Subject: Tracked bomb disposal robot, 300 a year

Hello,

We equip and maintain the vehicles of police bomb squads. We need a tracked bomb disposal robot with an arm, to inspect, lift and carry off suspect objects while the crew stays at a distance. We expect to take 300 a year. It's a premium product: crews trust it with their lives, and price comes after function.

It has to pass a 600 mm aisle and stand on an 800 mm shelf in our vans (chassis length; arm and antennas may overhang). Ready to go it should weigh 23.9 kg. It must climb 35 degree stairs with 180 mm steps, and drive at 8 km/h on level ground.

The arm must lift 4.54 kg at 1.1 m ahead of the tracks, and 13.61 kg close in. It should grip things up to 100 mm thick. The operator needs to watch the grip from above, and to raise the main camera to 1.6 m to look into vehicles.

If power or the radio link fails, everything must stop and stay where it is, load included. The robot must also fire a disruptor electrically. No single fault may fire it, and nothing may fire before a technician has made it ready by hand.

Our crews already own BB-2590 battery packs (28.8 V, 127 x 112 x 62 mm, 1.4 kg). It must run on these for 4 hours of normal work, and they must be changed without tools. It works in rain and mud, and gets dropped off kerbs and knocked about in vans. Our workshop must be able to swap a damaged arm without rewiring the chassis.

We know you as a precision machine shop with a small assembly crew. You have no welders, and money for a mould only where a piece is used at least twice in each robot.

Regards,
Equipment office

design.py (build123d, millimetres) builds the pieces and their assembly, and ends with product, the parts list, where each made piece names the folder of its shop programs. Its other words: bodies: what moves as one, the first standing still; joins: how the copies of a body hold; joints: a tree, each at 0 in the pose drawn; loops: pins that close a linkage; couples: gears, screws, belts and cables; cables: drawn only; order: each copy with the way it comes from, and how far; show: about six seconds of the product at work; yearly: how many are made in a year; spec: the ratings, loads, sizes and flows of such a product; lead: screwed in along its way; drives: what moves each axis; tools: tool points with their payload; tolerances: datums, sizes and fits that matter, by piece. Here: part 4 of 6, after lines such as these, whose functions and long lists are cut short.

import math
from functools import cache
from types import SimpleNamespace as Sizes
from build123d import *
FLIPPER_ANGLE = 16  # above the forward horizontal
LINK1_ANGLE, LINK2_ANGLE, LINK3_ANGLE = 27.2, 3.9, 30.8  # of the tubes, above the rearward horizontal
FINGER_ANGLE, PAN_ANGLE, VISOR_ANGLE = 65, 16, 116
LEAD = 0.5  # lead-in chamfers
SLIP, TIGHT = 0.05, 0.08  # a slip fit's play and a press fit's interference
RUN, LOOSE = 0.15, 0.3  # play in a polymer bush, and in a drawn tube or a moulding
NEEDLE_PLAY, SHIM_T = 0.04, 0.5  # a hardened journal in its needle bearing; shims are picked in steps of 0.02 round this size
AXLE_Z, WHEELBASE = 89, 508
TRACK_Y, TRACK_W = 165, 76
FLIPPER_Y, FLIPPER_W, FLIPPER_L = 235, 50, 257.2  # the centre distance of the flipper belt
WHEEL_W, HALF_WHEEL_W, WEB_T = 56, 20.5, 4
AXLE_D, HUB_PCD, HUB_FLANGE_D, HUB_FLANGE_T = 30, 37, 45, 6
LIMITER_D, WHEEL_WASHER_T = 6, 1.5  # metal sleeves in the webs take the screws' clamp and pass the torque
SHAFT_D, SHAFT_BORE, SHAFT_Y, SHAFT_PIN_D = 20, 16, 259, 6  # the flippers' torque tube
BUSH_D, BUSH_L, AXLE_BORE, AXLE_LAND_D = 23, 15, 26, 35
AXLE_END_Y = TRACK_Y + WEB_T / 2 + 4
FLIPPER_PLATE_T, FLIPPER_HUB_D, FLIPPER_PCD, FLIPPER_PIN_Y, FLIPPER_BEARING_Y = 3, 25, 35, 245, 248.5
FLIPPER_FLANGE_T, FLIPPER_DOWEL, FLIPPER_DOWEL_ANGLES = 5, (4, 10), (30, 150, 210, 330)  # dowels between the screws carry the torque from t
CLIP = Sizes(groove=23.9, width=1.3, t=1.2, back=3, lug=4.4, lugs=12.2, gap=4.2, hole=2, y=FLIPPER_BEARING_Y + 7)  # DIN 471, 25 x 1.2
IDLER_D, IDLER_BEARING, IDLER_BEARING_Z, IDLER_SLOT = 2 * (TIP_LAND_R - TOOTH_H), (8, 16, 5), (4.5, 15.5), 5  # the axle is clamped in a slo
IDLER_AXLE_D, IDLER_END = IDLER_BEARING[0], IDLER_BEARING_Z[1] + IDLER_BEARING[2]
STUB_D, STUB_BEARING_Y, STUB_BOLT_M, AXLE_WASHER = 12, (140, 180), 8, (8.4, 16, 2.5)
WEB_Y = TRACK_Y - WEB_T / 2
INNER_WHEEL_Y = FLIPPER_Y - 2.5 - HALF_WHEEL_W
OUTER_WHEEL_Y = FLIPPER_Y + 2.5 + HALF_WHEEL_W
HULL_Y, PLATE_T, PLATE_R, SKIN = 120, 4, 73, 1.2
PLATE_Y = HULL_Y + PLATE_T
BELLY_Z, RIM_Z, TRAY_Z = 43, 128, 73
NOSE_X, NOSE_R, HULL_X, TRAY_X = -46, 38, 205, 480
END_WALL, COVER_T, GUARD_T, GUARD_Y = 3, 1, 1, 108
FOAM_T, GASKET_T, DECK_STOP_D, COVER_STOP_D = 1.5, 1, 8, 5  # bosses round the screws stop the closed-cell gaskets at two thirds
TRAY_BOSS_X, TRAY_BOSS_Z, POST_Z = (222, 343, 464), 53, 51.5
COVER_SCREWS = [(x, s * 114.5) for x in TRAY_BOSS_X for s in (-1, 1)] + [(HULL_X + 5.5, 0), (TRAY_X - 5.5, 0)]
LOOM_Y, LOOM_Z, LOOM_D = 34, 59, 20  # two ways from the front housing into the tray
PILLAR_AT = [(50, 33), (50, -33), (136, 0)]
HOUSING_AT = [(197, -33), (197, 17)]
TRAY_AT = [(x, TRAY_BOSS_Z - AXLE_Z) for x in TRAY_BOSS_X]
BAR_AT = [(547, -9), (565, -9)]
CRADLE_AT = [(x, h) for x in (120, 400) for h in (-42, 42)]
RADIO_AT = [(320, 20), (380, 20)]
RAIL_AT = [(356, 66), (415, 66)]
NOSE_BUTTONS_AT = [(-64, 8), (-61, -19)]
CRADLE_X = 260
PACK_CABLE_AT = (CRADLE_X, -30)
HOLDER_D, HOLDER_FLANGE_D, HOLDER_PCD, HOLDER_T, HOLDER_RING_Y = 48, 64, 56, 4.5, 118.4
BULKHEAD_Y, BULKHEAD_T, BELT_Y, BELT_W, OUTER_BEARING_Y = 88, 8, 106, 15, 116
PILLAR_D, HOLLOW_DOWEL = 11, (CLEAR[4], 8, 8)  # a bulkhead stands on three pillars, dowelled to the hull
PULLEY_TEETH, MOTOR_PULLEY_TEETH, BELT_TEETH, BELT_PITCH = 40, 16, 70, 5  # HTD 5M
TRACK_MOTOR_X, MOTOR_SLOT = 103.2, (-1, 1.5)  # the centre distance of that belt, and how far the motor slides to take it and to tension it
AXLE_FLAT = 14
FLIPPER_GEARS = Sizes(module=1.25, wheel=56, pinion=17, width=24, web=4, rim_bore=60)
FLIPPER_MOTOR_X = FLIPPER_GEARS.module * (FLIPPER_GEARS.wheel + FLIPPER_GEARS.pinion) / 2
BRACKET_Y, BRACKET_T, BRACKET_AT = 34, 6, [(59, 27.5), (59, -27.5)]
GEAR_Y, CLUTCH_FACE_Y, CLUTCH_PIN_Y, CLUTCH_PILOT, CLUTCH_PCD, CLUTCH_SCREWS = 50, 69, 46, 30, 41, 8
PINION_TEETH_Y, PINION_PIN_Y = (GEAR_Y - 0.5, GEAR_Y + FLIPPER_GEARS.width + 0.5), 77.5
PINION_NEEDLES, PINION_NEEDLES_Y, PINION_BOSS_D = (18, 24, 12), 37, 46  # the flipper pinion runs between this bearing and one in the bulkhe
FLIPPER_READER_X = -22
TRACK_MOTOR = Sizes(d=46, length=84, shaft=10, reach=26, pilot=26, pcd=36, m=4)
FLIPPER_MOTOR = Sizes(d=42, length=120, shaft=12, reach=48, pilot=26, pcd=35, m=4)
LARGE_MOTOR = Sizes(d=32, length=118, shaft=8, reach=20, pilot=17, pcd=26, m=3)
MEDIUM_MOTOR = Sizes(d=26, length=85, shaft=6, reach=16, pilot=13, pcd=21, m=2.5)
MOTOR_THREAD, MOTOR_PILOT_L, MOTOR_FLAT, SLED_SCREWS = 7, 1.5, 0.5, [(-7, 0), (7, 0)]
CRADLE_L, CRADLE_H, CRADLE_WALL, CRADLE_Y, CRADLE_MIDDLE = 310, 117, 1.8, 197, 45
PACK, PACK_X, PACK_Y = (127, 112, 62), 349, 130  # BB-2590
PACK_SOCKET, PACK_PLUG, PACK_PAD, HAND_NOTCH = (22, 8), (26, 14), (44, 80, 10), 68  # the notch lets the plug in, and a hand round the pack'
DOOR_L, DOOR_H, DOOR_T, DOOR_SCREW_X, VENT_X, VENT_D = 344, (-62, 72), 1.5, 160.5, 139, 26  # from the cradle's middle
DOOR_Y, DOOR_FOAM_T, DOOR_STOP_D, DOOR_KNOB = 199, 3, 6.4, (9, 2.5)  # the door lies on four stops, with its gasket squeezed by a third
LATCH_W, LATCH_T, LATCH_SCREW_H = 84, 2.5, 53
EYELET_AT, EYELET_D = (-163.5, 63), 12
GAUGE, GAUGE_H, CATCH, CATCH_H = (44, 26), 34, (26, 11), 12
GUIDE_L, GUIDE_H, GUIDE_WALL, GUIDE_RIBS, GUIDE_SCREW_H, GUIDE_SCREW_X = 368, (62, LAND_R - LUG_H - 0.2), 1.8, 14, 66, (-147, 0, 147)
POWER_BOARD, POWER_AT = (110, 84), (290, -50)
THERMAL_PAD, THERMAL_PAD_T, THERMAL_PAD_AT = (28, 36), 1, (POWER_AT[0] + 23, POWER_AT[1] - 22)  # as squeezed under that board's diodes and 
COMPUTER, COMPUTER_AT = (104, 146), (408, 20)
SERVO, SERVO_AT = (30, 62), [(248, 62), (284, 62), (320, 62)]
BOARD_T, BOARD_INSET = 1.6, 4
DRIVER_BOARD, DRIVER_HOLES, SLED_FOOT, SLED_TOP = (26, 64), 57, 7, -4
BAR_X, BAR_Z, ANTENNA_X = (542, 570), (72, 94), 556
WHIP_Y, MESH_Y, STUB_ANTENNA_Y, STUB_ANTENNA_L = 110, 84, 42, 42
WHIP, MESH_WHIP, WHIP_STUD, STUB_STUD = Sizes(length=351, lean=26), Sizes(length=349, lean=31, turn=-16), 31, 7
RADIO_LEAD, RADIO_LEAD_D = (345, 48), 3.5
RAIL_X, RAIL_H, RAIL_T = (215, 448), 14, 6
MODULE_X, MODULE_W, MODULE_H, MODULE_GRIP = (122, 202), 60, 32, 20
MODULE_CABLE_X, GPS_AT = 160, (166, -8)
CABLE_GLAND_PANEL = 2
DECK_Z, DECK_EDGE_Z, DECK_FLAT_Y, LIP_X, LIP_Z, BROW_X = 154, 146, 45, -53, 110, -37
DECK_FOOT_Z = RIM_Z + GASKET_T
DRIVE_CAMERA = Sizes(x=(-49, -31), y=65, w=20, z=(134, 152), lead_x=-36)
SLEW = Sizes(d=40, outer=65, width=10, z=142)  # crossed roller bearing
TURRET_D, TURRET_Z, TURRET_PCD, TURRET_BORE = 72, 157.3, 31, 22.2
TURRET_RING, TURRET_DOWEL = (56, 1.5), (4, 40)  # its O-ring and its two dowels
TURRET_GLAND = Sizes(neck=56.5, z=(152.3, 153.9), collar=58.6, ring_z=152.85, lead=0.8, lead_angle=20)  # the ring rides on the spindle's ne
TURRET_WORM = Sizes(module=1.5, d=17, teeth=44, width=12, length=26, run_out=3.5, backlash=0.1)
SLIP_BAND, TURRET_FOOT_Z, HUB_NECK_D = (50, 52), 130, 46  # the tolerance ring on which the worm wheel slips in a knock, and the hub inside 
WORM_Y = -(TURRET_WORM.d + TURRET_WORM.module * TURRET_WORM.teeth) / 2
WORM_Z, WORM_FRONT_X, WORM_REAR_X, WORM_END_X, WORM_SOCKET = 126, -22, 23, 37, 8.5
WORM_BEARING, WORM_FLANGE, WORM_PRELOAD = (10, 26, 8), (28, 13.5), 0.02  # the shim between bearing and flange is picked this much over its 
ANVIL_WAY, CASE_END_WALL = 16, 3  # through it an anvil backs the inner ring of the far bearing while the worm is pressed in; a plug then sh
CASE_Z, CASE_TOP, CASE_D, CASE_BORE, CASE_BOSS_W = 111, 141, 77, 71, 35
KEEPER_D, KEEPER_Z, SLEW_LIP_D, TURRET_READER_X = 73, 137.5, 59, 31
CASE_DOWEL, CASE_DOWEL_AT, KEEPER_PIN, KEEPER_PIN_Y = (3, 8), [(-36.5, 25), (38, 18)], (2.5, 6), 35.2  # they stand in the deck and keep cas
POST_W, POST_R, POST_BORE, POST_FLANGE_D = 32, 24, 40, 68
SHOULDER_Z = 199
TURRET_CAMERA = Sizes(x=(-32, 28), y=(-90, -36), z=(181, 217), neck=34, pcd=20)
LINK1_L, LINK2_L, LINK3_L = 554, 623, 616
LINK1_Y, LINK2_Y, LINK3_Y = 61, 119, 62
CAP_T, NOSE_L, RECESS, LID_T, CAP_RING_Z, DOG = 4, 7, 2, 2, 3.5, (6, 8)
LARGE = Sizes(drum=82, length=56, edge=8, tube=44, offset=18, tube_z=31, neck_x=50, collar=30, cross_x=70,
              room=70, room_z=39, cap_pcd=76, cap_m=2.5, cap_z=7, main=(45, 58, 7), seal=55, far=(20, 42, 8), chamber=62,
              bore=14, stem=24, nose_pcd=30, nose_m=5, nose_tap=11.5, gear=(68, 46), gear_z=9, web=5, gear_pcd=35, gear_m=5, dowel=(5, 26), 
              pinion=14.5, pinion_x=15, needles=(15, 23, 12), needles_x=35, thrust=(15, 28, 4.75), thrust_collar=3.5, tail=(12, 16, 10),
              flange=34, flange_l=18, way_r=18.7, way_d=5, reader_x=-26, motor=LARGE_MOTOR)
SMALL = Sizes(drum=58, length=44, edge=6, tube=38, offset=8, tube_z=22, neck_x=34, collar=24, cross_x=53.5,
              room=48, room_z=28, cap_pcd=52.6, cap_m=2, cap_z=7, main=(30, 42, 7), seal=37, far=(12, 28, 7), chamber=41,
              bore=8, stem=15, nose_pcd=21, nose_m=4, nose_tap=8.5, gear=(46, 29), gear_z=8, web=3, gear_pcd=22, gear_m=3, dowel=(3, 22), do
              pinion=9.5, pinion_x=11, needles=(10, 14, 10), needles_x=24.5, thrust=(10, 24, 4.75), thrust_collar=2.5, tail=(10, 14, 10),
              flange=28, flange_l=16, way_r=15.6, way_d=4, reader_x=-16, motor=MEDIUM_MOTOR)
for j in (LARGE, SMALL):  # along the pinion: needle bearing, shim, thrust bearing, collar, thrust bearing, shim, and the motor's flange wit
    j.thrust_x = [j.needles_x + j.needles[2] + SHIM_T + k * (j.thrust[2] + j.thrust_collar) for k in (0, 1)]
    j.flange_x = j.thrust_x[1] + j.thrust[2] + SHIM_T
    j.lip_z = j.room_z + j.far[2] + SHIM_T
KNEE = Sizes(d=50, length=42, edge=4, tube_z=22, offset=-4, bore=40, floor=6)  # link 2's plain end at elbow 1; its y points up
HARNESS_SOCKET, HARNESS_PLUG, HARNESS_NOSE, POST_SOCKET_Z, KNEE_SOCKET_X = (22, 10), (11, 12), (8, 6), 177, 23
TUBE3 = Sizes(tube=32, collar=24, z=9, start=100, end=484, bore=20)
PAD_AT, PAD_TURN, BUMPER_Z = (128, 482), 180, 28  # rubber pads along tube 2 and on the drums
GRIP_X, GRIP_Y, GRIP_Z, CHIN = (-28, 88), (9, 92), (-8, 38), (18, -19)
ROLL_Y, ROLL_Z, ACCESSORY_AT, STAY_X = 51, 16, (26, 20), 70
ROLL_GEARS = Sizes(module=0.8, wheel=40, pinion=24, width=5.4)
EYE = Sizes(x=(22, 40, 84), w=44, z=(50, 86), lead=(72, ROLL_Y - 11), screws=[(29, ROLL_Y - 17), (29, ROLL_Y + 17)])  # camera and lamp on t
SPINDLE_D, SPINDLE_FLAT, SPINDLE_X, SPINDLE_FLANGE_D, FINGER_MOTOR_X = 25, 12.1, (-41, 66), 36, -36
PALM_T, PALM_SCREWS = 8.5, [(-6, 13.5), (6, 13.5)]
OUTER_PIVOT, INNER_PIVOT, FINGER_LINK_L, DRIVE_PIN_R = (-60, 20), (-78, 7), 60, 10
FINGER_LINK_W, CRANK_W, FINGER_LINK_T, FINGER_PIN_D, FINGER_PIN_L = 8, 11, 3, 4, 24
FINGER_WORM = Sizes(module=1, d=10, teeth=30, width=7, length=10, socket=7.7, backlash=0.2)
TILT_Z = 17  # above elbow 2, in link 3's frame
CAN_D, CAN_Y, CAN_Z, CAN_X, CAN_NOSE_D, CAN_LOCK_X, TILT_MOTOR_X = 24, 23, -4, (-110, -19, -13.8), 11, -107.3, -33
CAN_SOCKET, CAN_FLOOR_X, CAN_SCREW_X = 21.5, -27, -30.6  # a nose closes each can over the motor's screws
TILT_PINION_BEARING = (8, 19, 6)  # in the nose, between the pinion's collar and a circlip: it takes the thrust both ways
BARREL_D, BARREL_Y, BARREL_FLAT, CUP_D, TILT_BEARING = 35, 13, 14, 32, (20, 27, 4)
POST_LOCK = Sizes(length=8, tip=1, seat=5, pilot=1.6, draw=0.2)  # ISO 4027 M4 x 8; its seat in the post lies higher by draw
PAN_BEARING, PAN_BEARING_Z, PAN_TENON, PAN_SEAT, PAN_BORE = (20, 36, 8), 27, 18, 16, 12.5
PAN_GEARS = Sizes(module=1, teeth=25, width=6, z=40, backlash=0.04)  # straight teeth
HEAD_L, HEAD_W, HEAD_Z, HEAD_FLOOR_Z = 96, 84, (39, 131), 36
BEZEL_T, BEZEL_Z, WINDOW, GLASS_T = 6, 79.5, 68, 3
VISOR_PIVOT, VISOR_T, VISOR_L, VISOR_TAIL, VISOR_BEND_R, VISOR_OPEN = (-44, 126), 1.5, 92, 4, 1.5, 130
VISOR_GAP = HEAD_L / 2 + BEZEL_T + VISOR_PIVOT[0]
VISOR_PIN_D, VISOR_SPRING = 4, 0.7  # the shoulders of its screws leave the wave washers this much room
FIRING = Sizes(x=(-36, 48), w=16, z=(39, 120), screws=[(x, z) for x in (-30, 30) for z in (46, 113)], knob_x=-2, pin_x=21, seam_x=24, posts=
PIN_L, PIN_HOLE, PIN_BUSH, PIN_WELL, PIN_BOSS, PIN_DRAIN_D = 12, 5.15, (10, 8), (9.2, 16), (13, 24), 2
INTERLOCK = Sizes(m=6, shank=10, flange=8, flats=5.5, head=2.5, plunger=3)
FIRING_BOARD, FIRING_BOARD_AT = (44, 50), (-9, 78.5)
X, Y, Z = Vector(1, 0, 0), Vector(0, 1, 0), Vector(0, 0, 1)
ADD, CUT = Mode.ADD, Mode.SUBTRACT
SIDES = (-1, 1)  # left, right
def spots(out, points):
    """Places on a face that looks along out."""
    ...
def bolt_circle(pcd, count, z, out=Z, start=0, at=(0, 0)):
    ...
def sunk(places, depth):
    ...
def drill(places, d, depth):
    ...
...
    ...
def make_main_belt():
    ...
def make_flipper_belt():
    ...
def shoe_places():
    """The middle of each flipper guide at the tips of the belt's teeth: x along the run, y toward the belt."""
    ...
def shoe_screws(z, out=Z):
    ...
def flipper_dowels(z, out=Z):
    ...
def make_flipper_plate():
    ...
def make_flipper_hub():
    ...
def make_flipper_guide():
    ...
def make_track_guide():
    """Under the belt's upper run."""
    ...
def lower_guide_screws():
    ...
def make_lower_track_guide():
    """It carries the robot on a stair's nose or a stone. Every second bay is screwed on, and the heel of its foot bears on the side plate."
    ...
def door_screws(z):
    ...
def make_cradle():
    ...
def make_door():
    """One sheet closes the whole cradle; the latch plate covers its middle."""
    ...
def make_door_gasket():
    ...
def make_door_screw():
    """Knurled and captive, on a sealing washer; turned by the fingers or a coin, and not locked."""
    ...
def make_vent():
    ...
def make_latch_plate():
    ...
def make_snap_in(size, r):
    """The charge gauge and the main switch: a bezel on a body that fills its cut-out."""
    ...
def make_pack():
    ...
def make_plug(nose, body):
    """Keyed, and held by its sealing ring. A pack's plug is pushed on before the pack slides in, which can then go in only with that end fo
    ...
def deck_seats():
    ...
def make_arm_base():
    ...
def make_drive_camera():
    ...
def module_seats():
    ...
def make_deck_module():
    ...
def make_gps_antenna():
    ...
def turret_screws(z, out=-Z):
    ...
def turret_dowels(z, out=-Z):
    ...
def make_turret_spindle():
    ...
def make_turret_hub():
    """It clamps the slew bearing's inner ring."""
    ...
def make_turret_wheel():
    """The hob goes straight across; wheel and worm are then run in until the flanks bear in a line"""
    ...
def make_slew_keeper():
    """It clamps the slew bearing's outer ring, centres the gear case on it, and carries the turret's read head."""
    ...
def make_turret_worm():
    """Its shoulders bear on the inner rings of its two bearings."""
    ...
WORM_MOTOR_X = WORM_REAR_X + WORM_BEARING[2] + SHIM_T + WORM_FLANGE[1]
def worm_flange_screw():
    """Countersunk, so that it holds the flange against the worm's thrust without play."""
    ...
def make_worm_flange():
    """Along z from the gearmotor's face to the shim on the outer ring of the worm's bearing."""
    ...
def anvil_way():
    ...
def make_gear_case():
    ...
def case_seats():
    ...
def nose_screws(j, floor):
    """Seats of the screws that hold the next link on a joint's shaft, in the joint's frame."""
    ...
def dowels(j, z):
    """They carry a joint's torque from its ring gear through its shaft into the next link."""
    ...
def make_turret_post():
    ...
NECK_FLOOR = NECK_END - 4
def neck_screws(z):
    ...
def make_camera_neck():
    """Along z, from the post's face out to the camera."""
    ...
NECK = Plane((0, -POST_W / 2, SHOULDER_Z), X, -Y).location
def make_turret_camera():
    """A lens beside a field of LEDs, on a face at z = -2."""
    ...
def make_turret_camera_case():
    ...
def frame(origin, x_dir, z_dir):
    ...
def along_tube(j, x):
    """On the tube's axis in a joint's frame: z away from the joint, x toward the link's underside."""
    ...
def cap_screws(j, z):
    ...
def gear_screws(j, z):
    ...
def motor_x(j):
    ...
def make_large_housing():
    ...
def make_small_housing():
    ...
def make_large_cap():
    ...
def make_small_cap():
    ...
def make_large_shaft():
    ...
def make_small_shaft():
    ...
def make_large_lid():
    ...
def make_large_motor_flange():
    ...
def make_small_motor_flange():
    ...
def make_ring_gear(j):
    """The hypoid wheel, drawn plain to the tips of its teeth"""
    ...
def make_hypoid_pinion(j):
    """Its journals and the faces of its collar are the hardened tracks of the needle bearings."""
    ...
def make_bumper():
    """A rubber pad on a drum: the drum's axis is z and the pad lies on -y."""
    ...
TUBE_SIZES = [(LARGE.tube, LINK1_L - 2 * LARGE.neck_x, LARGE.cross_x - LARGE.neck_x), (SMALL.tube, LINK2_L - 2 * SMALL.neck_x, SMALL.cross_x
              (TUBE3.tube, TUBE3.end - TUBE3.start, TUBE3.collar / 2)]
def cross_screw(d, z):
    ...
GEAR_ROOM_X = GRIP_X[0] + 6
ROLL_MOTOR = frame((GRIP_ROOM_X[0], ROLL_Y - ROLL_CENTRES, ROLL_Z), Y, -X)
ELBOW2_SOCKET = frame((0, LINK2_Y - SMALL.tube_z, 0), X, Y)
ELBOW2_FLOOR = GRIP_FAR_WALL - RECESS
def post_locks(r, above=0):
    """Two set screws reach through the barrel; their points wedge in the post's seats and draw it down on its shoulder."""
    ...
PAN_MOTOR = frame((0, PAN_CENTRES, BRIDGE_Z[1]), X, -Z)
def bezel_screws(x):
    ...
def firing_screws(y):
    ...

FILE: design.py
def make_bezel():
    x = (-HEAD_L / 2 - BEZEL_T, -HEAD_L / 2)
    with BuildPart() as bezel:
        block(x, span(HEAD_W), span(HEAD_W, BEZEL_Z), 2, "x")
        pocket(x, span(WINDOW), span(WINDOW, BEZEL_Z), 3, "x")
        pocket((x[1] - GLASS_T, x[1]), span(WINDOW + 4), span(WINDOW + 4, BEZEL_Z), 3, "x")
        counterbore(bezel_screws(x[0] + 2.2), 2, BEZEL_T - 2.2, 2.2)
    return bezel.part


VISOR_EAR = [(-VISOR_TAIL, 0), (-VISOR_TAIL, VISOR_GAP + 4, 3), (5, VISOR_GAP + 4, 3), (30, 4.5), (30, 0)]  # along the visor, and down from its inner face
VISOR_W = HEAD_W + 2 * VISOR_SPRING


def make_visor():
    """Shut, about its pivot: it hangs down along -z, in front of the pivot."""
    t, r = VISOR_T, VISOR_BEND_R
    with BuildPart() as visor:
        channel = [(-VISOR_GAP - t, VISOR_W / 2 + t, r + t), (6, VISOR_W / 2 + t), (6, VISOR_W / 2), (-VISOR_GAP, VISOR_W / 2, r)]
        extrude(outline(plan(-30), channel + [(c[0], -c[1], *c[2:]) for c in channel[::-1]]), 30 + VISOR_TAIL)
        ear = [(c[1] - VISOR_GAP - t * (c[1] == 0), -c[0], *c[2:]) for c in VISOR_EAR]
        extrude(outline(flank(VISOR_W), ear), 2 * VISOR_W, mode=Mode.INTERSECT)
        block((-VISOR_GAP - t, -VISOR_GAP), span(VISOR_W - 2 * r), (-VISOR_L, -20), 4, "x")
        drill(spots(Y, [(0, VISOR_W, 0)]), VISOR_PIN_D + 0.2, 2 * VISOR_W)
    return visor.part


def make_visor_screw():
    """Its shoulder is tightened on the head's shell, at z = 0."""
    grip = VISOR_SPRING + VISOR_T
    with BuildPart() as screw:
        revolve(section((0, -3.5), (3, -3.5, 0.4), (3, 0), (VISOR_PIN_D, 0), (VISOR_PIN_D, grip), (7, grip), (7, grip + 2, 0.5), (0, grip + 2)), Axis.Z)
        with BuildSketch(plan(grip + 2)):
            RegularPolygon(1, 6, major_radius=False)
        extrude(amount=-1.5, mode=CUT)
    return screw.part


def firing_posts():
    return spots(X, [(FIRING.x[1], -HEAD_W / 2 - FIRING.w / 2, z) for z in FIRING.posts])

def make_firing_module():
    f, inner = FIRING, -HEAD_W / 2
    outer, top = inner - f.w, spots(Z, [(x, inner - f.w / 2, f.z[1]) for x in (f.knob_x, f.pin_x)])
    with BuildPart() as module:
        extrude(outline(flank(inner), [(f.x[0], f.z[0], 4), (f.x[1], f.z[0], 4), (f.x[1], f.z[1] - 12, 4), (f.x[1] - 12, f.z[1], 4), (f.x[0], f.z[1], 4)]), f.w)
        with BuildSketch(plan(f.z[1])) as boss:  # under the knob
            with Locations((f.knob_x, inner - f.w / 2)):
                Circle(f.w / 2 + 3)
            split(bisect_by=flank(outer + 1))
        extrude(boss.sketch, -12)
        block(span(2, f.seam_x), (outer, outer + 0.6), f.z, mode=CUT)
        pocket((-18, 18), (outer, outer + 3), (f.z[0] + 18, f.z[1] - 20), 3, "y")
        pocket((-20, 20), (outer, outer + 0.6), (f.z[0] + 2, f.z[0] + 15), 2, "y")
        (x0, x1), (near, far), boss_z = (f.x[0] + 3, f.x[1] - 10), span(PIN_BOSS[0], f.pin_x), f.z[1] - PIN_BOSS[1]
        room = lambda low, high, r: [(x0, low, r), (x1, low, r), (x1, high, r), (far, high, r), (far, boss_z), (near, boss_z), (near, high, r), (x0, high, r)]
        extrude(outline(flank(inner), room(*f.room_z, 4)), f.w - f.wall - f.ledge, mode=CUT)
        extrude(outline(flank(inner), room(*span(FIRING_BOARD[1] - 3, FIRING_BOARD_AT[1]), 2.2)), f.w - f.wall, mode=CUT)  # the board lies on the two ledges that this leaves
        pocket(span(INTERLOCK.m + 4, f.pin_x), (outer + f.wall - 0.5, inner), (boss_z - 8, boss_z), 2.2, "y")  # room for the switch's shank
        counterbore(firing_screws(inner - 5.3), 2.5, 5.3, f.w - 5.3)
        tap(top[:1], 4, 9)
        drill(top[1:], *PIN_BUSH)
        drill(top[1:], *PIN_WELL)
        drill(top[1:], INTERLOCK.m, PIN_BOSS[1])
        drill(spots(-Y, [(f.pin_x, outer, f.z[1] - PIN_WELL[1] + PIN_DRAIN_D / 2 + 0.2)]), PIN_DRAIN_D, f.w / 2)
        drill(firing_posts(), 6, 10)
    return module.part


def make_pin_bush():
    """The pin's ball springs out under it."""
    d, length = PIN_BUSH
    with BuildPart() as bush:
        revolve(section((PIN_HOLE, -length), (d + TIGHT / 2, -length, 0.3), (d + TIGHT / 2, 0), (PIN_HOLE, 0, LEAD)), Axis.Z)
    return bush.part


def make_interlock_switch():
    """On its flange at z = 0, with the plunger pressed."""
    k = INTERLOCK
    with BuildPart() as switch:
        revolve(section((0, -k.shank), (k.m, -k.shank, LEAD), (k.m, 0), (k.flange, 0), (k.flange, 1), (0, 1)), Axis.Z)
        with BuildSketch():
            RegularPolygon(k.flats / 2, 6, major_radius=False)
        extrude(amount=k.head)
        rod((0, 0, 0), Z, k.plunger, PIN_WELL[1] - PIN_L)
    return switch.part


def make_safety_pin():
    """A detent pin with its sprung ball and its pull ring."""
    with BuildPart() as pin:
        revolve(section((0, -PIN_L), (5, -PIN_L, 0.5), (5, 0), (8, 0), (8, 8, 1), (0, 8)), Axis.Z)
        with Locations((-2.1, 0, 3 - PIN_L)):
            Sphere(0.9)
        with Locations(Pos(0, -4, 5) * Rot(35, 0, 0) * Pos(0, -11, 0)):
            Torus(12, 1)
    return pin.part


def make_binding_post():
    with BuildPart() as post:
        revolve(section((0, -12), (6, -12), (6, 0), (12, 0), (12, 4), (9, 4), (9, 6), (11, 6), (10, 17), (4, 17), (4, 10), (0, 10)), Axis.Z)
    return post.part


# ================================================================ where things stand
def rise(angle):
    return Vector(math.cos(math.radians(angle)), 0, math.sin(math.radians(angle)))


def mesh(teeth, mate, angle):
    """The turn of a pinion that lies on +x of a gear, when a tooth of that gear stands at angle."""
    return 180 + 180 / mate - angle * teeth / mate


def turn(angle):
    return Rot(0, 0, angle)


def lift(z):
    return Pos(0, 0, z)


def within(frames, places):
    return [f * p for f in frames for p in places]


FLIP = Rot(180, 0, 0)
FRONT = [frame((0, 0, AXLE_Z), X, s * Y) for s in SIDES]
REAR = [f * Pos(WHEELBASE, 0, 0) for f in FRONT]
CRADLES = [frame((CRADLE_X, 0, AXLE_Z), -s * X, s * Y) for s in SIDES]
DOORS = within(CRADLES, [lift(DOOR_Y)])
PACKS = within(FRONT, [Pos(PACK_X, 0, PACK_Y)])
TRACK_GUIDES, LOWER_GUIDES = (within(CRADLES, [turn(a) * Pos(0, GUIDE_H[1], PLATE_Y)]) for a in (0, 180))
TRACK_MOTORS = [f * Pos(TRACK_MOTOR_X, 0, BULKHEAD_Y) * turn(45) for f in FRONT]  # so turned, a key reaches all four screws past the belt
FLIPPERS = [frame((0, 0, AXLE_Z), rise(180 - FLIPPER_ANGLE), s * Y) for s in SIDES]
TIPS = [f * Pos(FLIPPER_L, 0, FLIPPER_Y) for f in FLIPPERS]
IDLERS = within(TIPS, [Pos(), FLIP])  # the outer and the inner half of each
FLIPPER_BELTS = [FLIPPERS[0] * lift(-s * FLIPPER_Y) for s in SIDES]
FLIPPER_DRIVE = FRONT[1] * Pos(FLIPPER_MOTOR_X, 0, BRACKET_Y)
FLIPPER_ROTOR = FLIPPER_DRIVE * turn(mesh(FLIPPER_GEARS.wheel, FLIPPER_GEARS.pinion, 180 + FLIPPER_ANGLE))
FLIPPER_READER = FRONT[1] * Pos(FLIPPER_READER_X, 0, BRACKET_Y) * FLIP

WORM = frame((0, WORM_Y, WORM_Z), Y, X)
TURRET_DRIVE = frame((WORM_MOTOR_X, WORM_Y, WORM_Z), -Y, -X)
TURRET_READER = Pos(TURRET_READER_X, 0, KEEPER_Z) * Rot(0, 180, 0)
TURRET_SLIP, ROLL_SLIP, PAN_SLIP = (22, 34, 8), (22, 19, 6), (12.4, 20, 6)  # capsule slip rings: diameter, length, stub
TURRET_SLIP_AT = lift(TURRET_Z + 1) * FLIP
TURRET_EYE = frame((TURRET_CAMERA.x[0] + 2.5, sum(TURRET_CAMERA.y) / 2, SHOULDER_Z), Y, -X)

SHOULDER = Vector(0, 0, SHOULDER_Z)
ELBOW1 = SHOULDER + LINK1_L * rise(LINK1_ANGLE)
ELBOW2 = ELBOW1 - LINK2_L * rise(LINK2_ANGLE) + (SMALL.offset + KNEE.offset) * rise(LINK2_ANGLE + 90)
LINK3 = frame(ELBOW2, rise(LINK3_ANGLE), rise(LINK3_ANGLE + 90))
KNEE_AT = frame(ELBOW1 + (LINK2_Y - KNEE.tube_z) * Y, -rise(LINK2_ANGLE), Y)
# The housings and the shafts of shoulder and elbow 1, and of elbow 2.
LARGE.housings = [frame(SHOULDER + (LINK1_Y - LARGE.tube_z) * Y, rise(LINK1_ANGLE), Y), frame(ELBOW1 + (LINK1_Y + LARGE.tube_z) * Y, -rise(LINK1_ANGLE), -Y)]
LARGE.shafts = [frame(LARGE.housings[0].position, X, Y), KNEE_AT * lift(RECESS - NOSE_L) * FLIP]
SMALL.housings = [frame(ELBOW2 + (LINK2_Y - SMALL.tube_z) * Y, rise(LINK2_ANGLE), Y)]
SMALL.shafts = [LINK3 * ELBOW2_SOCKET]
for j in (LARGE, SMALL):
    j.pinions = within(j.housings, [along_tube(j, 0)])
    j.motors = within(j.housings, [frame((motor_x(j), j.offset, j.tube_z), Y, -X)])
    j.collars = within(j.housings, [along_tube(j, j.neck_x)])
    j.readers = within(j.housings, [Pos(j.reader_x, 0, j.lip_z + 1)])
MEDIUM_MOTORS = SMALL.motors + [TURRET_DRIVE]
SLEDS = [m * lift(-j.motor.length) * turn(180) for j in (LARGE, SMALL) for m in j.motors] + [TURRET_DRIVE * lift(-MEDIUM_MOTOR.length)]
DRIVERS = within(SLEDS, [frame((0, SLED_TOP, -SLED_FOOT - DRIVER_BOARD[1] / 2), X, Y)])
HARNESS_SOCKETS = [lift(POST_SOCKET_Z), KNEE_AT * along_tube(KNEE, KNEE_SOCKET_X) * FLIP]
COLLARS2 = SMALL.collars + [KNEE_AT * along_tube(KNEE, SMALL.neck_x) * turn(180)]
COLLARS3 = within([LINK3], [frame((x, LINK3_Y, TUBE3.z), -Z, way) for x, way in ((TUBE3.start, X), (TUBE3.end, -X))])

PALM = LINK3 * Pos(0, ROLL_Y, ROLL_Z)
SPINDLE = PALM * frame((0, 0, 0), Y, -X)
ROLL_SLIP_AT = SPINDLE * lift(-SPINDLE_X[1] + ROLL_SLIP[1] - 1) * FLIP
FINGER_WORM_TURN = (270 - FINGER_WORM.teeth * FINGER_ANGLE) % 360  # brings its thread into both wheels
CRANKS = [PALM * Pos(OUTER_PIVOT[0], s * OUTER_PIVOT[1], 0) * turn(180 - s * FINGER_ANGLE) for s in SIDES]
ROCKERS = [PALM * Pos(INNER_PIVOT[0], s * INNER_PIVOT[1], 0) * turn(180 - s * FINGER_ANGLE) for s in SIDES]
FINGERS = [r * Pos(FINGER_LINK_L, 0, 0) * turn(s * FINGER_ANGLE - 180) * Rot(90 - 90 * s, 0, 0) for s, r in zip(SIDES, ROCKERS)]
LINK_LAYERS = [lift(PALM_T + 0.3), lift(-PALM_T - 0.3 - FINGER_LINK_T)]
FINGER_WORM_AT = SPINDLE * lift(-OUTER_PIVOT[0]) * turn(FINGER_WORM_TURN)
GRIPPER_EYE = LINK3 * frame((EYE.x[1] + 2, ROLL_Y, sum(EYE.z) / 2), Y, -X)

FORK = LINK3 * Pos(LINK3_L, LINK3_Y, TILT_Z)
TILT = Pos(FORK.position)
HEAD_AT = TILT * turn(PAN_ANGLE)
CUPS = [FORK * frame((0, 0, 0), X, s * Y) for s in SIDES]
CANS = [FORK * frame((0, s * CAN_Y, CAN_Z), Y, X) for s in SIDES]
BARREL = TILT * frame((0, 0, 0), X, -Y)
POST_LOCKS = within([TILT], post_locks((PAN_TENON - SLIP - POST_LOCK.seat + POST_LOCK.tip) / 2 + POST_LOCK.draw + POST_LOCK.length))
PAN_SLIP_AT = TILT * lift(PAN_GEARS.z + PAN_GEARS.width - PAN_SLIP[1])
FACE = HEAD_AT * frame((-HEAD_L / 2, 0, 0), -Y, -X)
VISOR = HEAD_AT * Pos(VISOR_PIVOT[0], 0, VISOR_PIVOT[1]) * Rot(0, VISOR_ANGLE, 0)
FIRING_TOP = [HEAD_AT * Pos(x, -HEAD_W / 2 - FIRING.w / 2, FIRING.z[1]) for x in (FIRING.knob_x, FIRING.pin_x)]
# From the pin's ring down along the seam, to the head of a screw.
LANYARD = [(FIRING.pin_x, -73.5, 111.5), (FIRING.seam_x, -62, 96), (FIRING.seam_x, -59.5, 56), (FIRING.screws[2][0], -59.5, FIRING.screws[2][1] + 4), (FIRING.screws[2][0], -56, FIRING.screws[2][1])]
FIRING_FLOOR_Y = FIRING.wall + FIRING.ledge - FIRING.w - HEAD_W / 2
FIRING_CARD = HEAD_AT * frame((FIRING_BOARD_AT[0], FIRING_FLOOR_Y, FIRING_BOARD_AT[1]), X, Y)
# Roll, fingers, tilt and pan.
SMALL_MOTORS = [LINK3 * ROLL_MOTOR, SPINDLE * lift(-FINGER_MOTOR_X), CANS[0] * lift(TILT_MOTOR_X), HEAD_AT * PAN_MOTOR]
PAN_PINION_TURN = 90 + mesh(PAN_GEARS.teeth, PAN_GEARS.teeth, -90 - PAN_ANGLE)
SMALL_ROTORS = [m * turn(a) for m, a in zip(SMALL_MOTORS, (180 / ROLL_GEARS.pinion, FINGER_WORM_TURN, 0, -PAN_PINION_TURN))]
# Both packs, deck module, turret camera, gripper camera, head and elbow 2.
GROMMETS = [*on_side(-1, [PACK_CABLE_AT], PLATE_Y + CRADLE_WALL), *on_side(1, [PACK_CABLE_AT], PLATE_Y + CRADLE_WALL), Pos(MODULE_CABLE_X, 0, DECK_Z), NECK * lift(NECK_FLOOR) * FLIP,
            LINK3 * Pos(*EYE.lead, GRIP_Z[1]), HEAD_AT * frame((FIRING.lead[0], 3 - HEAD_W / 2, FIRING.lead[1]), X, Y),
            SMALL.shafts[0] * lift(-NOSE_L - ELBOW2_FLOOR) * FLIP]
GLAND = Pos(*RADIO_LEAD, TRAY_Z + GASKET_T + COVER_T)
SMALL_GROMMETS = [Pos(DRIVE_CAMERA.lead_x, DRIVE_CAMERA.y, DECK_FOOT_Z) * FLIP, LINK3 * frame((EYE.x[1] + 4, ROLL_Y, GRIP_Z[1] + 6), Y, X)]

SCREWS = {
    "Guard screw": "ISO7380 M3x6", "Cover screw": "ISO7380 M3x8", "Side screw": "ISO10642 M4x10", "Bulkhead screw": "ISO10642 M4x20", "Radio screw": "ISO10642 M4x12",
    "Module post screw": "ISO7380 M3x6", "Holder screw": "ISO4762 M3x8", "Track motor screw": "ISO4762 M4x10", "Flipper motor screw": "ISO4762 M4x10",
    "Bracket screw": "ISO4762 M5x60", "Clutch screw": "ISO4762 M4x12", "Reader screw": "ISO4762 M2x5", "Sleeve screw": "ISO4762 M4x60", "Wheel screw": "ISO4762 M4x12",
    "Flipper screw": "ISO7380 M4x8", "Idler screw": "ISO7380 M5x10", "Shoe screw": "ISO7380 M3x12", "Guide screw": "ISO7380 M3x5", "Cradle screw": "ISO7380 M3x6",
    "Lower guide screw": "ISO4762 M4x8", "Plate screw": "ISO7380 M3x4", "Shell screw": "ISO7380 M3x4",
    "Axle bolt": "ISO4762 M8x80", "Draw bolt": "ISO4762 M4x70", "Deck screw": "ISO4762 M5x14", "Deck module screw": "ISO4762 M3x25", "Turret screw": "ISO4762 M4x45",
    "Case screw": "ISO4762 M4x10", "Flange screw": "ISO10642 M5x10", "Neck set screw": "ISO4026 M3x4", "Neck screw": "ISO4762 M3x8",
    "Large cap screw": "ISO4762 M2.5x8", "Small cap screw": "ISO4762 M2x8", "Large gear screw": "ISO4762 M5x12", "Small gear screw": "ISO4762 M3x8",
    "Large nose screw": "ISO4762 M5x16", "Small nose screw": "ISO4762 M4x12", "Large motor screw": "ISO4762 M3x10", "Medium motor screw": "ISO4762 M2.5x10",
    "Sled screw": "ISO4762 M2.5x8", "Driver screw": "ISO4762 M2.5x6", "Long cross screw": "ISO7380 M4x14", "Short cross screw": "ISO7380 M4x10", "Clamp screw": "ISO4762 M3x12",
    "Gripper cover screw": "ISO4762 M2.5x6", "Nose plate screw": "ISO4762 M2.5x8", "Eye screw": "ISO4762 M2.5x12", "Palm screw": "ISO4762 M2.5x8",
    "Roll motor screw": "ISO4762 M2x10", "Finger motor screw": "ISO4762 M2x6", "Tilt motor screw": "ISO4762 M2x8", "Pan motor screw": "ISO4762 M2x6",
    "Stay screw": "ISO4026 M3x20", "Tilt gear screw": "ISO7380 M4x8", "Fork screw": "ISO4762 M3x8", "Can set screw": "ISO4026 M3x4", "Head screw": "ISO4762 M2.5x8", "Bridge screw": "ISO4762 M2.5x8", "Zoom screw": "ISO4762 M3x25",
    "Bezel screw": "ISO4762 M2x6", "Firing screw": "ISO4762 M2.5x8"}
# Bore, outside and width; what it is; grams.
BEARINGS = {
    "Axle bearing": ((AXLE_D, 42, 7), "thin ball bearing 6806-2RS", 24), "Rear bearing": ((STUB_D, 24, 6), "thin ball bearing 6901-2RS", 11),
    "Flipper bearing": ((FLIPPER_HUB_D, 37, 7), "thin ball bearing 6805-2RS", 21), "Slew bearing": ((SLEW.d, SLEW.outer, SLEW.width), "sealed crossed roller bearing RB4010", 150),
    "Idler bearing": (IDLER_BEARING, "ball bearing 688-2RS", 4), "Pinion bearing": ((STUB_D, 24, 6), "thin ball bearing 6901-2RS", 11),
    "Large main bearing": (LARGE.main, "thin ball bearing 6809-2RS", 38), "Large far bearing": (LARGE.far, "ball bearing 16004", 50),
    "Small main bearing": (SMALL.main, "thin ball bearing 6806-2RS", 24), "Small far bearing": (SMALL.far, "ball bearing 16001", 20),
    "Worm bearing": (WORM_BEARING, "angular contact bearing 7000", 19), "Roll bearing": ((SPINDLE_D, 37, 7), "thin ball bearing 6805-2RS", 21),
    "Tilt bearing": (TILT_BEARING, "flanged thin ball bearing F6704-2RS", 6), "Pan bearing": (PAN_BEARING, "sealed crossed roller bearing RB2008", 40),
    "Tilt pinion bearing": (TILT_PINION_BEARING, "ball bearing 698-2RS", 7)}


def screws(name, places):
    return [p * make_screw(SCREWS[name]) for p in places]


def inner_rings(name, places):
    return [p * make_inner_ring(*BEARINGS[name][0]) for p in places]


def outer_rings(name, places, flange=None):
    return [p * make_outer_ring(*BEARINGS[name][0], flange) for p in places]


def pinion_shims(j):
    """The first sets the pinion's depth in its ring gear, the second closes its thrust bearings without play."""
    return each(make_ring(j.thrust[0] + 1, j.thrust[1], SHIM_T), within(j.pinions, [lift(j.thrust_x[0] - SHIM_T), lift(j.flange_x - SHIM_T)]))


def gear_shims(j):
    """Under the main bearing: it sets the ring gear's backlash."""
    return each(make_ring(j.seal + 0.2, j.main[1] - 0.1, SHIM_T), within(j.housings, [lift(-SHIM_T)]))


def end_shims(j):
    """Over the far bearing: it takes up the shaft's end play."""
    return each(make_ring(j.far[1] - 3, j.far[1] - 0.1, SHIM_T), within(j.housings, [lift(j.lip_z - SHIM_T)]))


def each(piece, places):
    return [p * piece for p in places]


def both_sides(points, y):
    return on_side(-1, points, y) + on_side(1, points, y)


def pins(d, length, places):
    return each(make_pin(d, length), within(places, [lift(-length / 2)]))


if __name__ == "__main__":
    bearings = {
        "Axle bearing": within(FRONT, [lift(BULKHEAD_Y + 1), lift(OUTER_BEARING_Y)]), "Rear bearing": within(REAR, [lift(y) for y in STUB_BEARING_Y]),
        "Flipper bearing": within(FLIPPERS, [lift(FLIPPER_BEARING_Y)]), "Slew bearing": [lift(SLEW.z)],
        "Large main bearing": LARGE.housings, "Large far bearing": within(LARGE.housings, [lift(LARGE.room_z)]),
        "Idler bearing": within(IDLERS, [lift(z) for z in IDLER_BEARING_Z]), "Pinion bearing": [FLIPPER_DRIVE * lift(BULKHEAD_Y - BRACKET_Y)],
        "Small main bearing": SMALL.housings, "Small far bearing": within(SMALL.housings, [lift(SMALL.room_z)]),
        "Worm bearing": within([WORM], [lift(WORM_REAR_X), lift(WORM_FRONT_X - WORM_BEARING[2])]),
        "Roll bearing": within([SPINDLE], [lift(-GEAR_ROOM_X - 7), lift(-GRIP_X[0])]), "Tilt bearing": within(CUPS, [lift(BARREL_Y + 0.5)]), "Pan bearing": [TILT * lift(PAN_BEARING_Z)],
        "Tilt pinion bearing": [CANS[0] * lift(CAN_FLOOR_X)]}
    axle_end, webs = STUB_BEARING_Y[1] + 6, [p for f, r in zip(FRONT, REAR) for p in (f * lift(WEB_Y), f * lift(INNER_WHEEL_Y), r * lift(WEB_Y))]
    collars = [(LARGE.collars, LARGE), (COLLARS2, SMALL), (COLLARS3, TUBE3)]
    crosses = [c * cross_screw(size.tube, tube_size[2])[0] for (places, size), tube_size in zip(collars, TUBE_SIZES) for c in places]
    assembly = Compound(children=[
        make_front_housing(),  # Front housing-1
        make_nose_guard(),  # Nose guard-1
        *screws("Guard screw", guard_screws(NOSE_X - GUARD_T)),  # Guard screw
        lift(RIM_Z) * make_deck_gasket(),  # Deck gasket-1
        make_tray(),  # Tray-1
        *each(make_grommet(LOOM_D - 2.5, LOOM_D - 0.1, 7), spots(-X, [(HULL_X - 2, s * LOOM_Y, LOOM_Z) for s in SIDES])),  # Loom sleeve
        lift(TRAY_Z) * make_tray_gasket(),  # Tray gasket-1
        lift(TRAY_Z + GASKET_T) * make_tray_cover(),  # Tray cover-1
        *screws("Cover screw", spots(Z, [(x, y, TRAY_Z + GASKET_T + COVER_T) for x, y in COVER_SCREWS])),  # Cover screw
        GLAND * make_cable_gland_body(),  # Cable gland body-1
        GLAND * make_cable_gland_seal(),  # Cable gland seal-1
        GLAND * make_cable_gland_dome_nut(),  # Cable gland dome nut-1
        GLAND * lift(CABLE_GLAND_PANEL - COVER_T) * make_cable_gland_locknut(),  # Cable gland locknut-1
        FRONT[0] * make_left_side_plate(),  # Left side plate-1
        FRONT[1] * make_right_side_plate(),  # Right side plate-1
        *screws("Side screw", both_sides(HOUSING_AT + TRAY_AT + BAR_AT, PLATE_Y)),  # Side screw
        *screws("Plate screw", within(both_sides(NOSE_BUTTONS_AT, HULL_Y), [FLIP])),  # Plate screw
        REAR[0] * make_rear_tube(),  # Rear tube-1
        *each(make_tube_plug(), REAR),  # Tube plug
        make_antenna_bar(),  # Antenna bar-1
        *each(make_antenna(WHIP.length, WHIP.lean, WHIP_STUD), antenna_sockets()[:2]),  # Whip antenna
        antenna_sockets()[2] * turn(MESH_WHIP.turn) * make_antenna(MESH_WHIP.length, MESH_WHIP.lean, WHIP_STUD),  # Mesh antenna-1
        antenna_sockets()[3] * make_antenna(STUB_ANTENNA_L, 0, STUB_STUD),  # Stub antenna-1
        *each(make_nut(8, 13, 6.8), sunk(antenna_sockets()[:3], BAR_Z[1] - BAR_Z[0] + 6.8)),  # Antenna nut
        *screws("Draw bolt", draw_bolts()),  # Draw bolt
        *each(make_payload_socket(), payload_sockets()),  # Payload socket
        *each(make_nut(12, 18, 6), sunk(payload_sockets(), 8)),  # Socket nut
        make_radio(),  # Radio-1
        *screws("Radio screw", on_side(1, RADIO_AT, PLATE_Y)),  # Radio screw
        make_payload_rail(),  # Payload rail-1
        *each(make_ring(3.2, 7, 0.5), on_side(1, RAIL_AT, HULL_Y - RAIL_T - 0.5)),  # Rail washer
        *each(make_thumb_screw(3, 10, 16, 6, 4), within(on_side(1, RAIL_AT, HULL_Y - RAIL_T - 0.5), [FLIP])),  # Rail screw
        Pos(*THERMAL_PAD_AT, POST_Z - THERMAL_PAD_T) * make_pad(*THERMAL_PAD, THERMAL_PAD_T, 3),  # Thermal pad-1
        Pos(*POWER_AT, POST_Z) * make_power_board(),  # Power board-1
        Pos(*COMPUTER_AT, POST_Z) * make_electronics(COMPUTER, 18, corners_of(COMPUTER)),  # Computer-1

        *each(make_electronics(SERVO, 16, [(0, s * (SERVO[1] / 2 - BOARD_INSET)) for s in SIDES]), [Pos(*p, POST_Z) for p in SERVO_AT]),  # Servo drive
        *screws("Module post screw", spots(Z, [(x, y, POST_Z + BOARD_T) for x, y in tray_posts()])),  # Module post screw

        *each(make_bulkhead(), FRONT),  # Bulkhead
        *each(make_ring(*HOLLOW_DOWEL), both_sides(PILLAR_AT, HULL_Y - HOLLOW_DOWEL[2])),  # Bulkhead dowel
        *screws("Bulkhead screw", both_sides(PILLAR_AT, PLATE_Y)),  # Bulkhead screw
        *each(make_gearmotor(TRACK_MOTOR), TRACK_MOTORS),  # Track motor
        *each(make_gearmotor_shaft(TRACK_MOTOR), TRACK_MOTORS),  # Track motor shaft
        *screws("Track motor screw", within(TRACK_MOTORS, motor_screws(TRACK_MOTOR, BULKHEAD_T - 4.2))),  # Track motor screw
        *each(make_pulley(MOTOR_PULLEY_TEETH, TRACK_MOTOR.shaft, TRACK_MOTOR.shaft / 2 - MOTOR_FLAT, 0), within(TRACK_MOTORS, [lift(BELT_Y - BULKHEAD_Y)])),  # Motor pulley
        *each(make_pulley(PULLEY_TEETH, AXLE_D, AXLE_FLAT, 34), within(FRONT, [lift(BELT_Y)])),  # Axle pulley
        *each(make_drive_belt(), within(FRONT, [lift(BELT_Y)])),  # Drive belt
        *each(make_bearing_holder(), FRONT),  # Bearing holder
        *screws("Holder screw", within(FRONT, bolt_circle(HOLDER_PCD, 3, PLATE_Y + HOLDER_T))),  # Holder screw
        *each(make_seal(AXLE_LAND_D, 42, 4), within(FRONT, [lift(PLATE_Y)])),  # Axle seal
        *each(make_front_axle(), FRONT),  # Front axle
        *each(make_ring(SHAFT_D + RUN, BUSH_D, BUSH_L), within(FRONT, [lift(BULKHEAD_Y), lift(INNER_WHEEL_Y + WEB_T - BUSH_L)])),  # Axle bush
        *each(make_seal(SHAFT_D, AXLE_BORE, 4), within(FRONT, [lift(AXLE_END_Y - 4.5)])),  # Flipper seal
        *each(make_main_wheel(), within(FRONT + REAR, [lift(TRACK_Y)])),  # Main wheel
        *each(make_drive_sleeve(), FRONT),  # Drive sleeve
        *each(make_inner_flipper_wheel(), within(FRONT, [lift(INNER_WHEEL_Y) * FLIP])),  # Inner flipper wheel
        *each(make_ring(4.3, LIMITER_D, WEB_T), within(webs, hub_screws(0))),  # Wheel limiter
        *each(make_wheel_washer(), within(FRONT, [lift(INNER_WHEEL_Y + WEB_T)]) + within(REAR, [lift(WEB_Y + WEB_T)])),  # Wheel washer
        *screws("Sleeve screw", within(FRONT, hub_screws(INNER_WHEEL_Y + WEB_T + WHEEL_WASHER_T))),  # Sleeve screw
        *each(make_stub_axle(), REAR),  # Stub axle
        *each(make_rear_hub(), REAR),  # Rear hub
        *each(make_ring(STUB_D + 0.2, 15, STUB_BEARING_Y[1] - STUB_BEARING_Y[0] - 6), within(REAR, [lift(STUB_BEARING_Y[0] + 6)])),  # Rear spacer
        *each(make_ring(*AXLE_WASHER), within(REAR, [lift(axle_end)])),  # Axle washer
        *screws("Axle bolt", within(REAR, [lift(axle_end + AXLE_WASHER[2])])),  # Axle bolt
        *screws("Wheel screw", within(REAR, hub_screws(WEB_Y + WEB_T + WHEEL_WASHER_T))),  # Wheel screw
        *each(make_main_belt(), within(FRONT, [lift(TRACK_Y)])),  # Main belt
        *each(make_main_cords(), within(FRONT, [lift(TRACK_Y)])),  # Main belt cords
        *each(make_track_guide(), TRACK_GUIDES),  # Track guide
        *screws("Guide screw", within(TRACK_GUIDES, [Pos(x, GUIDE_SCREW_H - GUIDE_H[1], GUIDE_WALL) for x in GUIDE_SCREW_X])),  # Guide screw
        *each(make_lower_track_guide(), LOWER_GUIDES),  # Lower track guide
        *screws("Lower guide screw", within(LOWER_GUIDES, lower_guide_screws())),  # Lower guide screw

        *each(make_cradle(), CRADLES),  # Cradle
        *each(make_insert(), within(DOORS, door_screws(0))),  # Insert
        *each(make_ring(3.2, 7, 0.5), both_sides(CRADLE_AT, PLATE_Y + CRADLE_WALL)),  # Cradle washer
        *screws("Cradle screw", both_sides(CRADLE_AT, PLATE_Y + CRADLE_WALL + 0.5)),  # Cradle screw
        *each(make_grommet(4.4, 7.9, 9), GROMMETS),  # Grommet
        *each(make_pack(), PACKS),  # Battery pack
        *each(make_plug(PACK_SOCKET, PACK_PLUG), within(PACKS, spots(-X, [(-PACK[0] / 2, 0, PACK[2] / 2)]))),  # Pack plug
        *each(make_pad(*PACK_PAD, 4), within(FRONT, [Pos(PACK_X, 0, DOOR_Y - PACK_PAD[2])])),  # Pack pad
        *each(make_door(), [DOORS[0], DOORS[1] * lift(DOOR_T) * Rot(0, 180, 0)]),  # Door
        *each(make_grommet(EYELET_D - 3, EYELET_D - 0.1, DOOR_T), [door * Pos(-s * EYELET_AT[0], EYELET_AT[1], DOOR_T) for s, door in zip(SIDES, DOORS)]),  # Door eyelet
        *each(make_door_gasket(), within(DOORS, [lift(-DOOR_FOAM_T)])),  # Door gasket
        *each(make_vent(), within(DOORS, [Pos(s * VENT_X, sum(DOOR_H) / 2, DOOR_T) for s in SIDES])),  # Vent
        *each(make_door_screw(), within(DOORS, door_screws(DOOR_T))),  # Door screw
        *each(make_latch_plate(), within(DOORS, [lift(DOOR_T)])),  # Latch plate
        *each(make_snap_in(GAUGE, 3), within(DOORS, [Pos(0, GAUGE_H, DOOR_T + LATCH_T)])),  # Charge gauge
        *each(make_snap_in(CATCH, 2), within(DOORS, [Pos(0, CATCH_H, DOOR_T + LATCH_T)])),  # Pack switch

        FRONT[1] * make_motor_bracket(),  # Motor bracket-1
        *each(make_bracket_spacer(), on_side(1, BRACKET_AT, BRACKET_Y + BRACKET_T)),  # Bracket spacer
        *screws("Bracket screw", within(on_side(1, BRACKET_AT, BRACKET_Y), [FLIP])),  # Bracket screw
        FRONT[1] * lift(BRACKET_Y) * make_ring(SHAFT_D + RUN, BUSH_D, BRACKET_T),  # Bracket bush-1
        FLIPPER_DRIVE * make_gearmotor(FLIPPER_MOTOR),  # Flipper motor-1
        FLIPPER_ROTOR * make_gearmotor_shaft(FLIPPER_MOTOR),  # Flipper motor shaft-1
        *screws("Flipper motor screw", within([FLIPPER_DRIVE], motor_screws(FLIPPER_MOTOR, BRACKET_T - 1.5))),  # Flipper motor screw
        FLIPPER_ROTOR * lift(-BRACKET_Y) * make_flipper_pinion(),  # Flipper pinion-1
        FLIPPER_DRIVE * lift(PINION_NEEDLES_Y - BRACKET_Y) * make_needles(*PINION_NEEDLES),  # Pinion needle bearing-1
        *pins(4, 18, [FLIPPER_ROTOR * lift(PINION_PIN_Y - BRACKET_Y) * Rot(0, 90, 0)]),  # Pinion pin
        FLIPPERS[1] * make_flipper_gear(),  # Flipper gear-1
        FLIPPERS[1] * make_clutch(),  # Clutch-1
        *screws("Clutch screw", within(FLIPPERS[1:], clutch_screws(CLUTCH_FACE_Y - FLIPPER_GEARS.web))),  # Clutch screw
        FLIPPERS[1] * make_flipper_shaft(),  # Flipper shaft-1
        *each(make_grommet(0, SHAFT_BORE - 0.1, 8), within(FLIPPERS, [lift(SHAFT_Y)])),  # Shaft plug
        *pins(SHAFT_PIN_D, 28, within(FLIPPERS, spots(Y, [(0, 0, FLIPPER_PIN_Y)])) + within(FLIPPERS[1:], spots(Y, [(0, 0, CLUTCH_PIN_Y)]))),  # Shaft pin
        FRONT[1] * lift(BRACKET_Y - 4.4) * make_ring(SHAFT_D + SLIP, 28, 2),  # Flipper encoder ring-1
        FLIPPER_READER * make_reader(-FLIPPER_READER_X - SHAFT_D / 2 - 3),  # Flipper encoder-1
        *each(make_flipper_hub(), FLIPPERS),  # Flipper hub
        *each(make_flipper_plate(), within(FLIPPERS, [lift(FLIPPER_Y)])),  # Flipper plate
        *screws("Flipper screw", within(FLIPPERS, bolt_circle(FLIPPER_PCD, 6, FLIPPER_Y - FLIPPER_PLATE_T / 2, -Z))),  # Flipper screw
        *pins(*FLIPPER_DOWEL, within(FLIPPERS, flipper_dowels(FLIPPER_Y + FLIPPER_FLANGE_T / 2))),  # Flipper dowel
        *each(make_flipper_guide(), within(within(FLIPPERS, [lift(FLIPPER_Y) * p * lift(FLIPPER_PLATE_T / 2) for p in (Pos(), FLIP)]), shoe_places())),  # Flipper guide
        *screws("Shoe screw", within(FLIPPERS, shoe_screws(FLIPPER_Y + FLIPPER_PLATE_T / 2 + GUIDE_WALL))),  # Shoe screw
        *each(make_nut(3, 5.5, 2.4, 1.6), within(FLIPPERS, shoe_screws(FLIPPER_Y - FLIPPER_PLATE_T / 2 - GUIDE_WALL, -Z))),  # Shoe nut
        *each(make_outer_flipper_wheel(), within(FRONT, [lift(OUTER_WHEEL_Y)])),  # Outer flipper wheel
        *each(make_snap_ring(), within(FRONT, [lift(FLIPPER_BEARING_Y)])),  # Wheel snap ring
        *each(make_circlip(CLIP), within(FLIPPERS, [lift(CLIP.y)])),  # Circlip
        *each(make_idler_axle(), TIPS),  # Idler axle
        *each(make_idler_collar(), IDLERS),  # Idler collar
        *each(make_tip_idler(), within(IDLERS, [lift(2.5)])),  # Tip idler
        *each(make_ring(IDLER_AXLE_D + 0.2, 10, IDLER_BEARING_Z[1] - IDLER_BEARING_Z[0] - IDLER_BEARING[2]), within(IDLERS, [lift(IDLER_BEARING_Z[0] + IDLER_BEARING[2])])),  # Idler spacer
        *each(make_ring(5.3, 10, 1), within(IDLERS, [lift(IDLER_END)])),  # Idler washer
        *screws("Idler screw", within(IDLERS, [lift(IDLER_END + 1)])),  # Idler screw
        *each(make_flipper_belt(), FLIPPER_BELTS),  # Flipper belt
        *each(make_flipper_cords(), FLIPPER_BELTS),  # Flipper belt cords

        make_arm_base(),  # Arm base-1
        *screws("Deck screw", deck_seats()),  # Deck screw
        Pos(0, DRIVE_CAMERA.y, DRIVE_CAMERA.z[0] + 2) * make_drive_camera(),  # Drive camera-1
        *each(make_grommet(2.3, 4.9, 6), SMALL_GROMMETS),  # Small grommet
        make_deck_module(),  # Deck module-1
        *screws("Deck module screw", module_seats()),  # Deck module screw
        Pos(*GPS_AT, DECK_Z + MODULE_H) * make_gps_antenna(),  # Positioning antenna-1
        make_turret_spindle(),  # Turret spindle-1
        lift(TURRET_GLAND.ring_z) * make_o_ring(*TURRET_RING),  # Turret O-ring-1
        *each(make_pin(*TURRET_DOWEL), turret_dowels(WORM_Z - 3, Z)),  # Turret dowel
        make_turret_hub(),  # Turret hub-1
        lift(WORM_Z - TURRET_WORM.width / 2) * make_ring(*SLIP_BAND, TURRET_WORM.width),  # Tolerance ring-1
        lift(WORM_Z) * make_turret_wheel(),  # Turret wheel-1
        lift(WORM_Z + TURRET_WORM.width / 2 + 0.2) * make_ring(HUB_NECK_D + SLIP, 56, 2),  # Turret encoder ring-1
        make_slew_keeper(),  # Slew keeper-1
        Pos(0, KEEPER_PIN_Y, CASE_TOP - KEEPER_PIN[1] / 2) * make_pin(*KEEPER_PIN),  # Keeper pin-1
        *pins(*CASE_DOWEL, [Pos(x, y, CASE_TOP) for x, y in CASE_DOWEL_AT]),  # Case dowel
        TURRET_READER * make_reader(5.5),  # Turret encoder-1
        *screws("Turret screw", turret_screws(WORM_Z - TURRET_WORM.width / 2 + 2)),  # Turret screw
        TURRET_SLIP_AT * make_slip_ring_body(*TURRET_SLIP),  # Turret slip ring-1
        TURRET_SLIP_AT * make_slip_ring_stub(*TURRET_SLIP[1:], TURRET_Z + 1 - TURRET_SLIP[1] - CASE_Z),  # Turret slip ring core-1
        make_gear_case(),  # Gear case-1
        *screws("Case screw", case_seats()),  # Case screw
        anvil_way() * make_grommet(0, ANVIL_WAY - 0.1, CASE_END_WALL - 0.6),  # Case plug-1
        WORM * make_turret_worm(),  # Turret worm-1
        WORM * lift(WORM_REAR_X + WORM_BEARING[2]) * make_ring(WORM_BEARING[1] - 4.5, WORM_FLANGE[0] - 0.1, SHIM_T + WORM_PRELOAD),  # Worm shim-1
        TURRET_DRIVE * make_worm_flange(),  # Worm flange-1
        *screws("Flange screw", worm_flange_screw()),  # Flange screw
        make_turret_post(),  # Turret post-1
        NECK * make_camera_neck(),  # Camera neck-1
        *screws("Neck set screw", spots(X, [(POST_R, -11, SHOULDER_Z)])),  # Neck set screw
        make_turret_camera_case(),  # Turret camera case-1
        *screws("Neck screw", within([NECK], neck_screws(NECK_FLOOR))),  # Neck screw
        TURRET_EYE * Pos(-0.75, 0.2, -0.5) * turn(180) * make_turret_camera(),  # Turret camera-1
        TURRET_EYE * make_pad(50.8, 32.8, 2.5, 2.5),  # Turret window-1

        *each(make_large_housing(), LARGE.housings),  # Large housing
        *each(make_large_cap(), LARGE.housings),  # Large cap
        *each(make_o_ring(LARGE.room - 2, 1), within(LARGE.housings, [lift(CAP_RING_Z)])),  # Large O-ring
        *screws("Large cap screw", within(LARGE.housings, cap_screws(LARGE, -2))),  # Large cap screw
        *each(make_seal(LARGE.main[0], LARGE.seal, 4), within(LARGE.housings, [FLIP])),  # Large seal
        *each(make_large_shaft(), LARGE.shafts),  # Large shaft
        *each(make_ring_gear(LARGE), LARGE.shafts),  # Large ring gear
        *each(make_pin(*LARGE.dowel), within(LARGE.shafts, dowels(LARGE, LARGE.gear_z + LARGE.web - LARGE.dowel[1]))),  # Large dowel
        *screws("Large gear screw", within(LARGE.shafts, gear_screws(LARGE, LARGE.gear_z + LARGE.web))),  # Large gear screw
        *screws("Large nose screw", within(LARGE.shafts, nose_screws(LARGE, KNEE.floor))),  # Large nose screw
        *each(make_hypoid_pinion(LARGE), LARGE.pinions),  # Large pinion
        *each(make_needles(*LARGE.needles), within(LARGE.pinions, [lift(LARGE.needles_x)])),  # Large needle bearing
        *each(make_needles(*LARGE.thrust), within(LARGE.pinions, [lift(x) for x in LARGE.thrust_x])),  # Large thrust bearing
        *each(make_needles(*LARGE.tail), within(LARGE.pinions, [lift(LARGE.flange_x)])),  # Large tail bearing
        *pinion_shims(LARGE),  # Large pinion shim
        *gear_shims(LARGE),  # Large gear shim
        *end_shims(LARGE),  # Large end shim
        *each(make_large_motor_flange(), LARGE.motors),  # Large motor flange
        *each(make_gearmotor(LARGE_MOTOR), LARGE.motors),  # Large motor
        *each(make_gearmotor_shaft(LARGE_MOTOR), LARGE.motors),  # Large motor shaft
        *screws("Large motor screw", within(LARGE.motors, motor_screws(LARGE_MOTOR, 5))),  # Large motor screw
        *each(make_ring(LARGE.bore, LARGE.far[0] + 2, 1.2), within(LARGE.shafts, [lift(LARGE.room_z + LARGE.far[2])])),  # Large encoder ring
        *each(make_reader(-LARGE.reader_x - LARGE.far[0] / 2), LARGE.readers),  # Large encoder
        *each(make_large_lid(), within(LARGE.housings, [lift(LARGE.length - LID_T)])),  # Large lid
        *each(make_bumper(), within(LARGE.housings, [lift(BUMPER_Z)])),  # Bumper
        *each(make_small_housing(), SMALL.housings),  # Small housing
        *each(make_small_cap(), SMALL.housings),  # Small cap
        *each(make_o_ring(SMALL.room - 2, 1), within(SMALL.housings, [lift(CAP_RING_Z)]) + within(FRONT, [lift(HOLDER_RING_Y)])),  # Small O-ring
        *screws("Small cap screw", within(SMALL.housings, cap_screws(SMALL, -2))),  # Small cap screw
        *each(make_seal(SMALL.main[0], SMALL.seal, 4), within(SMALL.housings, [FLIP])),  # Small seal
        *each(make_small_shaft(), SMALL.shafts),  # Small shaft
        *each(make_ring_gear(SMALL), SMALL.shafts),  # Small ring gear
        *each(make_pin(*SMALL.dowel), within(SMALL.shafts, dowels(SMALL, SMALL.gear_z + SMALL.web - SMALL.dowel[1]))),  # Small dowel
        *screws("Small gear screw", within(SMALL.shafts, gear_screws(SMALL, SMALL.gear_z + SMALL.web))),  # Small gear screw
        *screws("Small nose screw", within(SMALL.shafts, nose_screws(SMALL, ELBOW2_FLOOR))),  # Small nose screw
        *each(make_hypoid_pinion(SMALL), SMALL.pinions),  # Small pinion
        *each(make_needles(*SMALL.needles), within(SMALL.pinions, [lift(SMALL.needles_x)])),  # Small needle bearing
        *each(make_needles(*SMALL.thrust), within(SMALL.pinions, [lift(x) for x in SMALL.thrust_x])),  # Small thrust bearing
        *each(make_needles(*SMALL.tail), within(SMALL.pinions, [lift(SMALL.flange_x)])),  # Small tail bearing
        *pinion_shims(SMALL),  # Small pinion shim
        *gear_shims(SMALL),  # Small gear shim
        *end_shims(SMALL),  # Small end shim
        *each(make_small_motor_flange(), SMALL.motors),  # Small motor flange
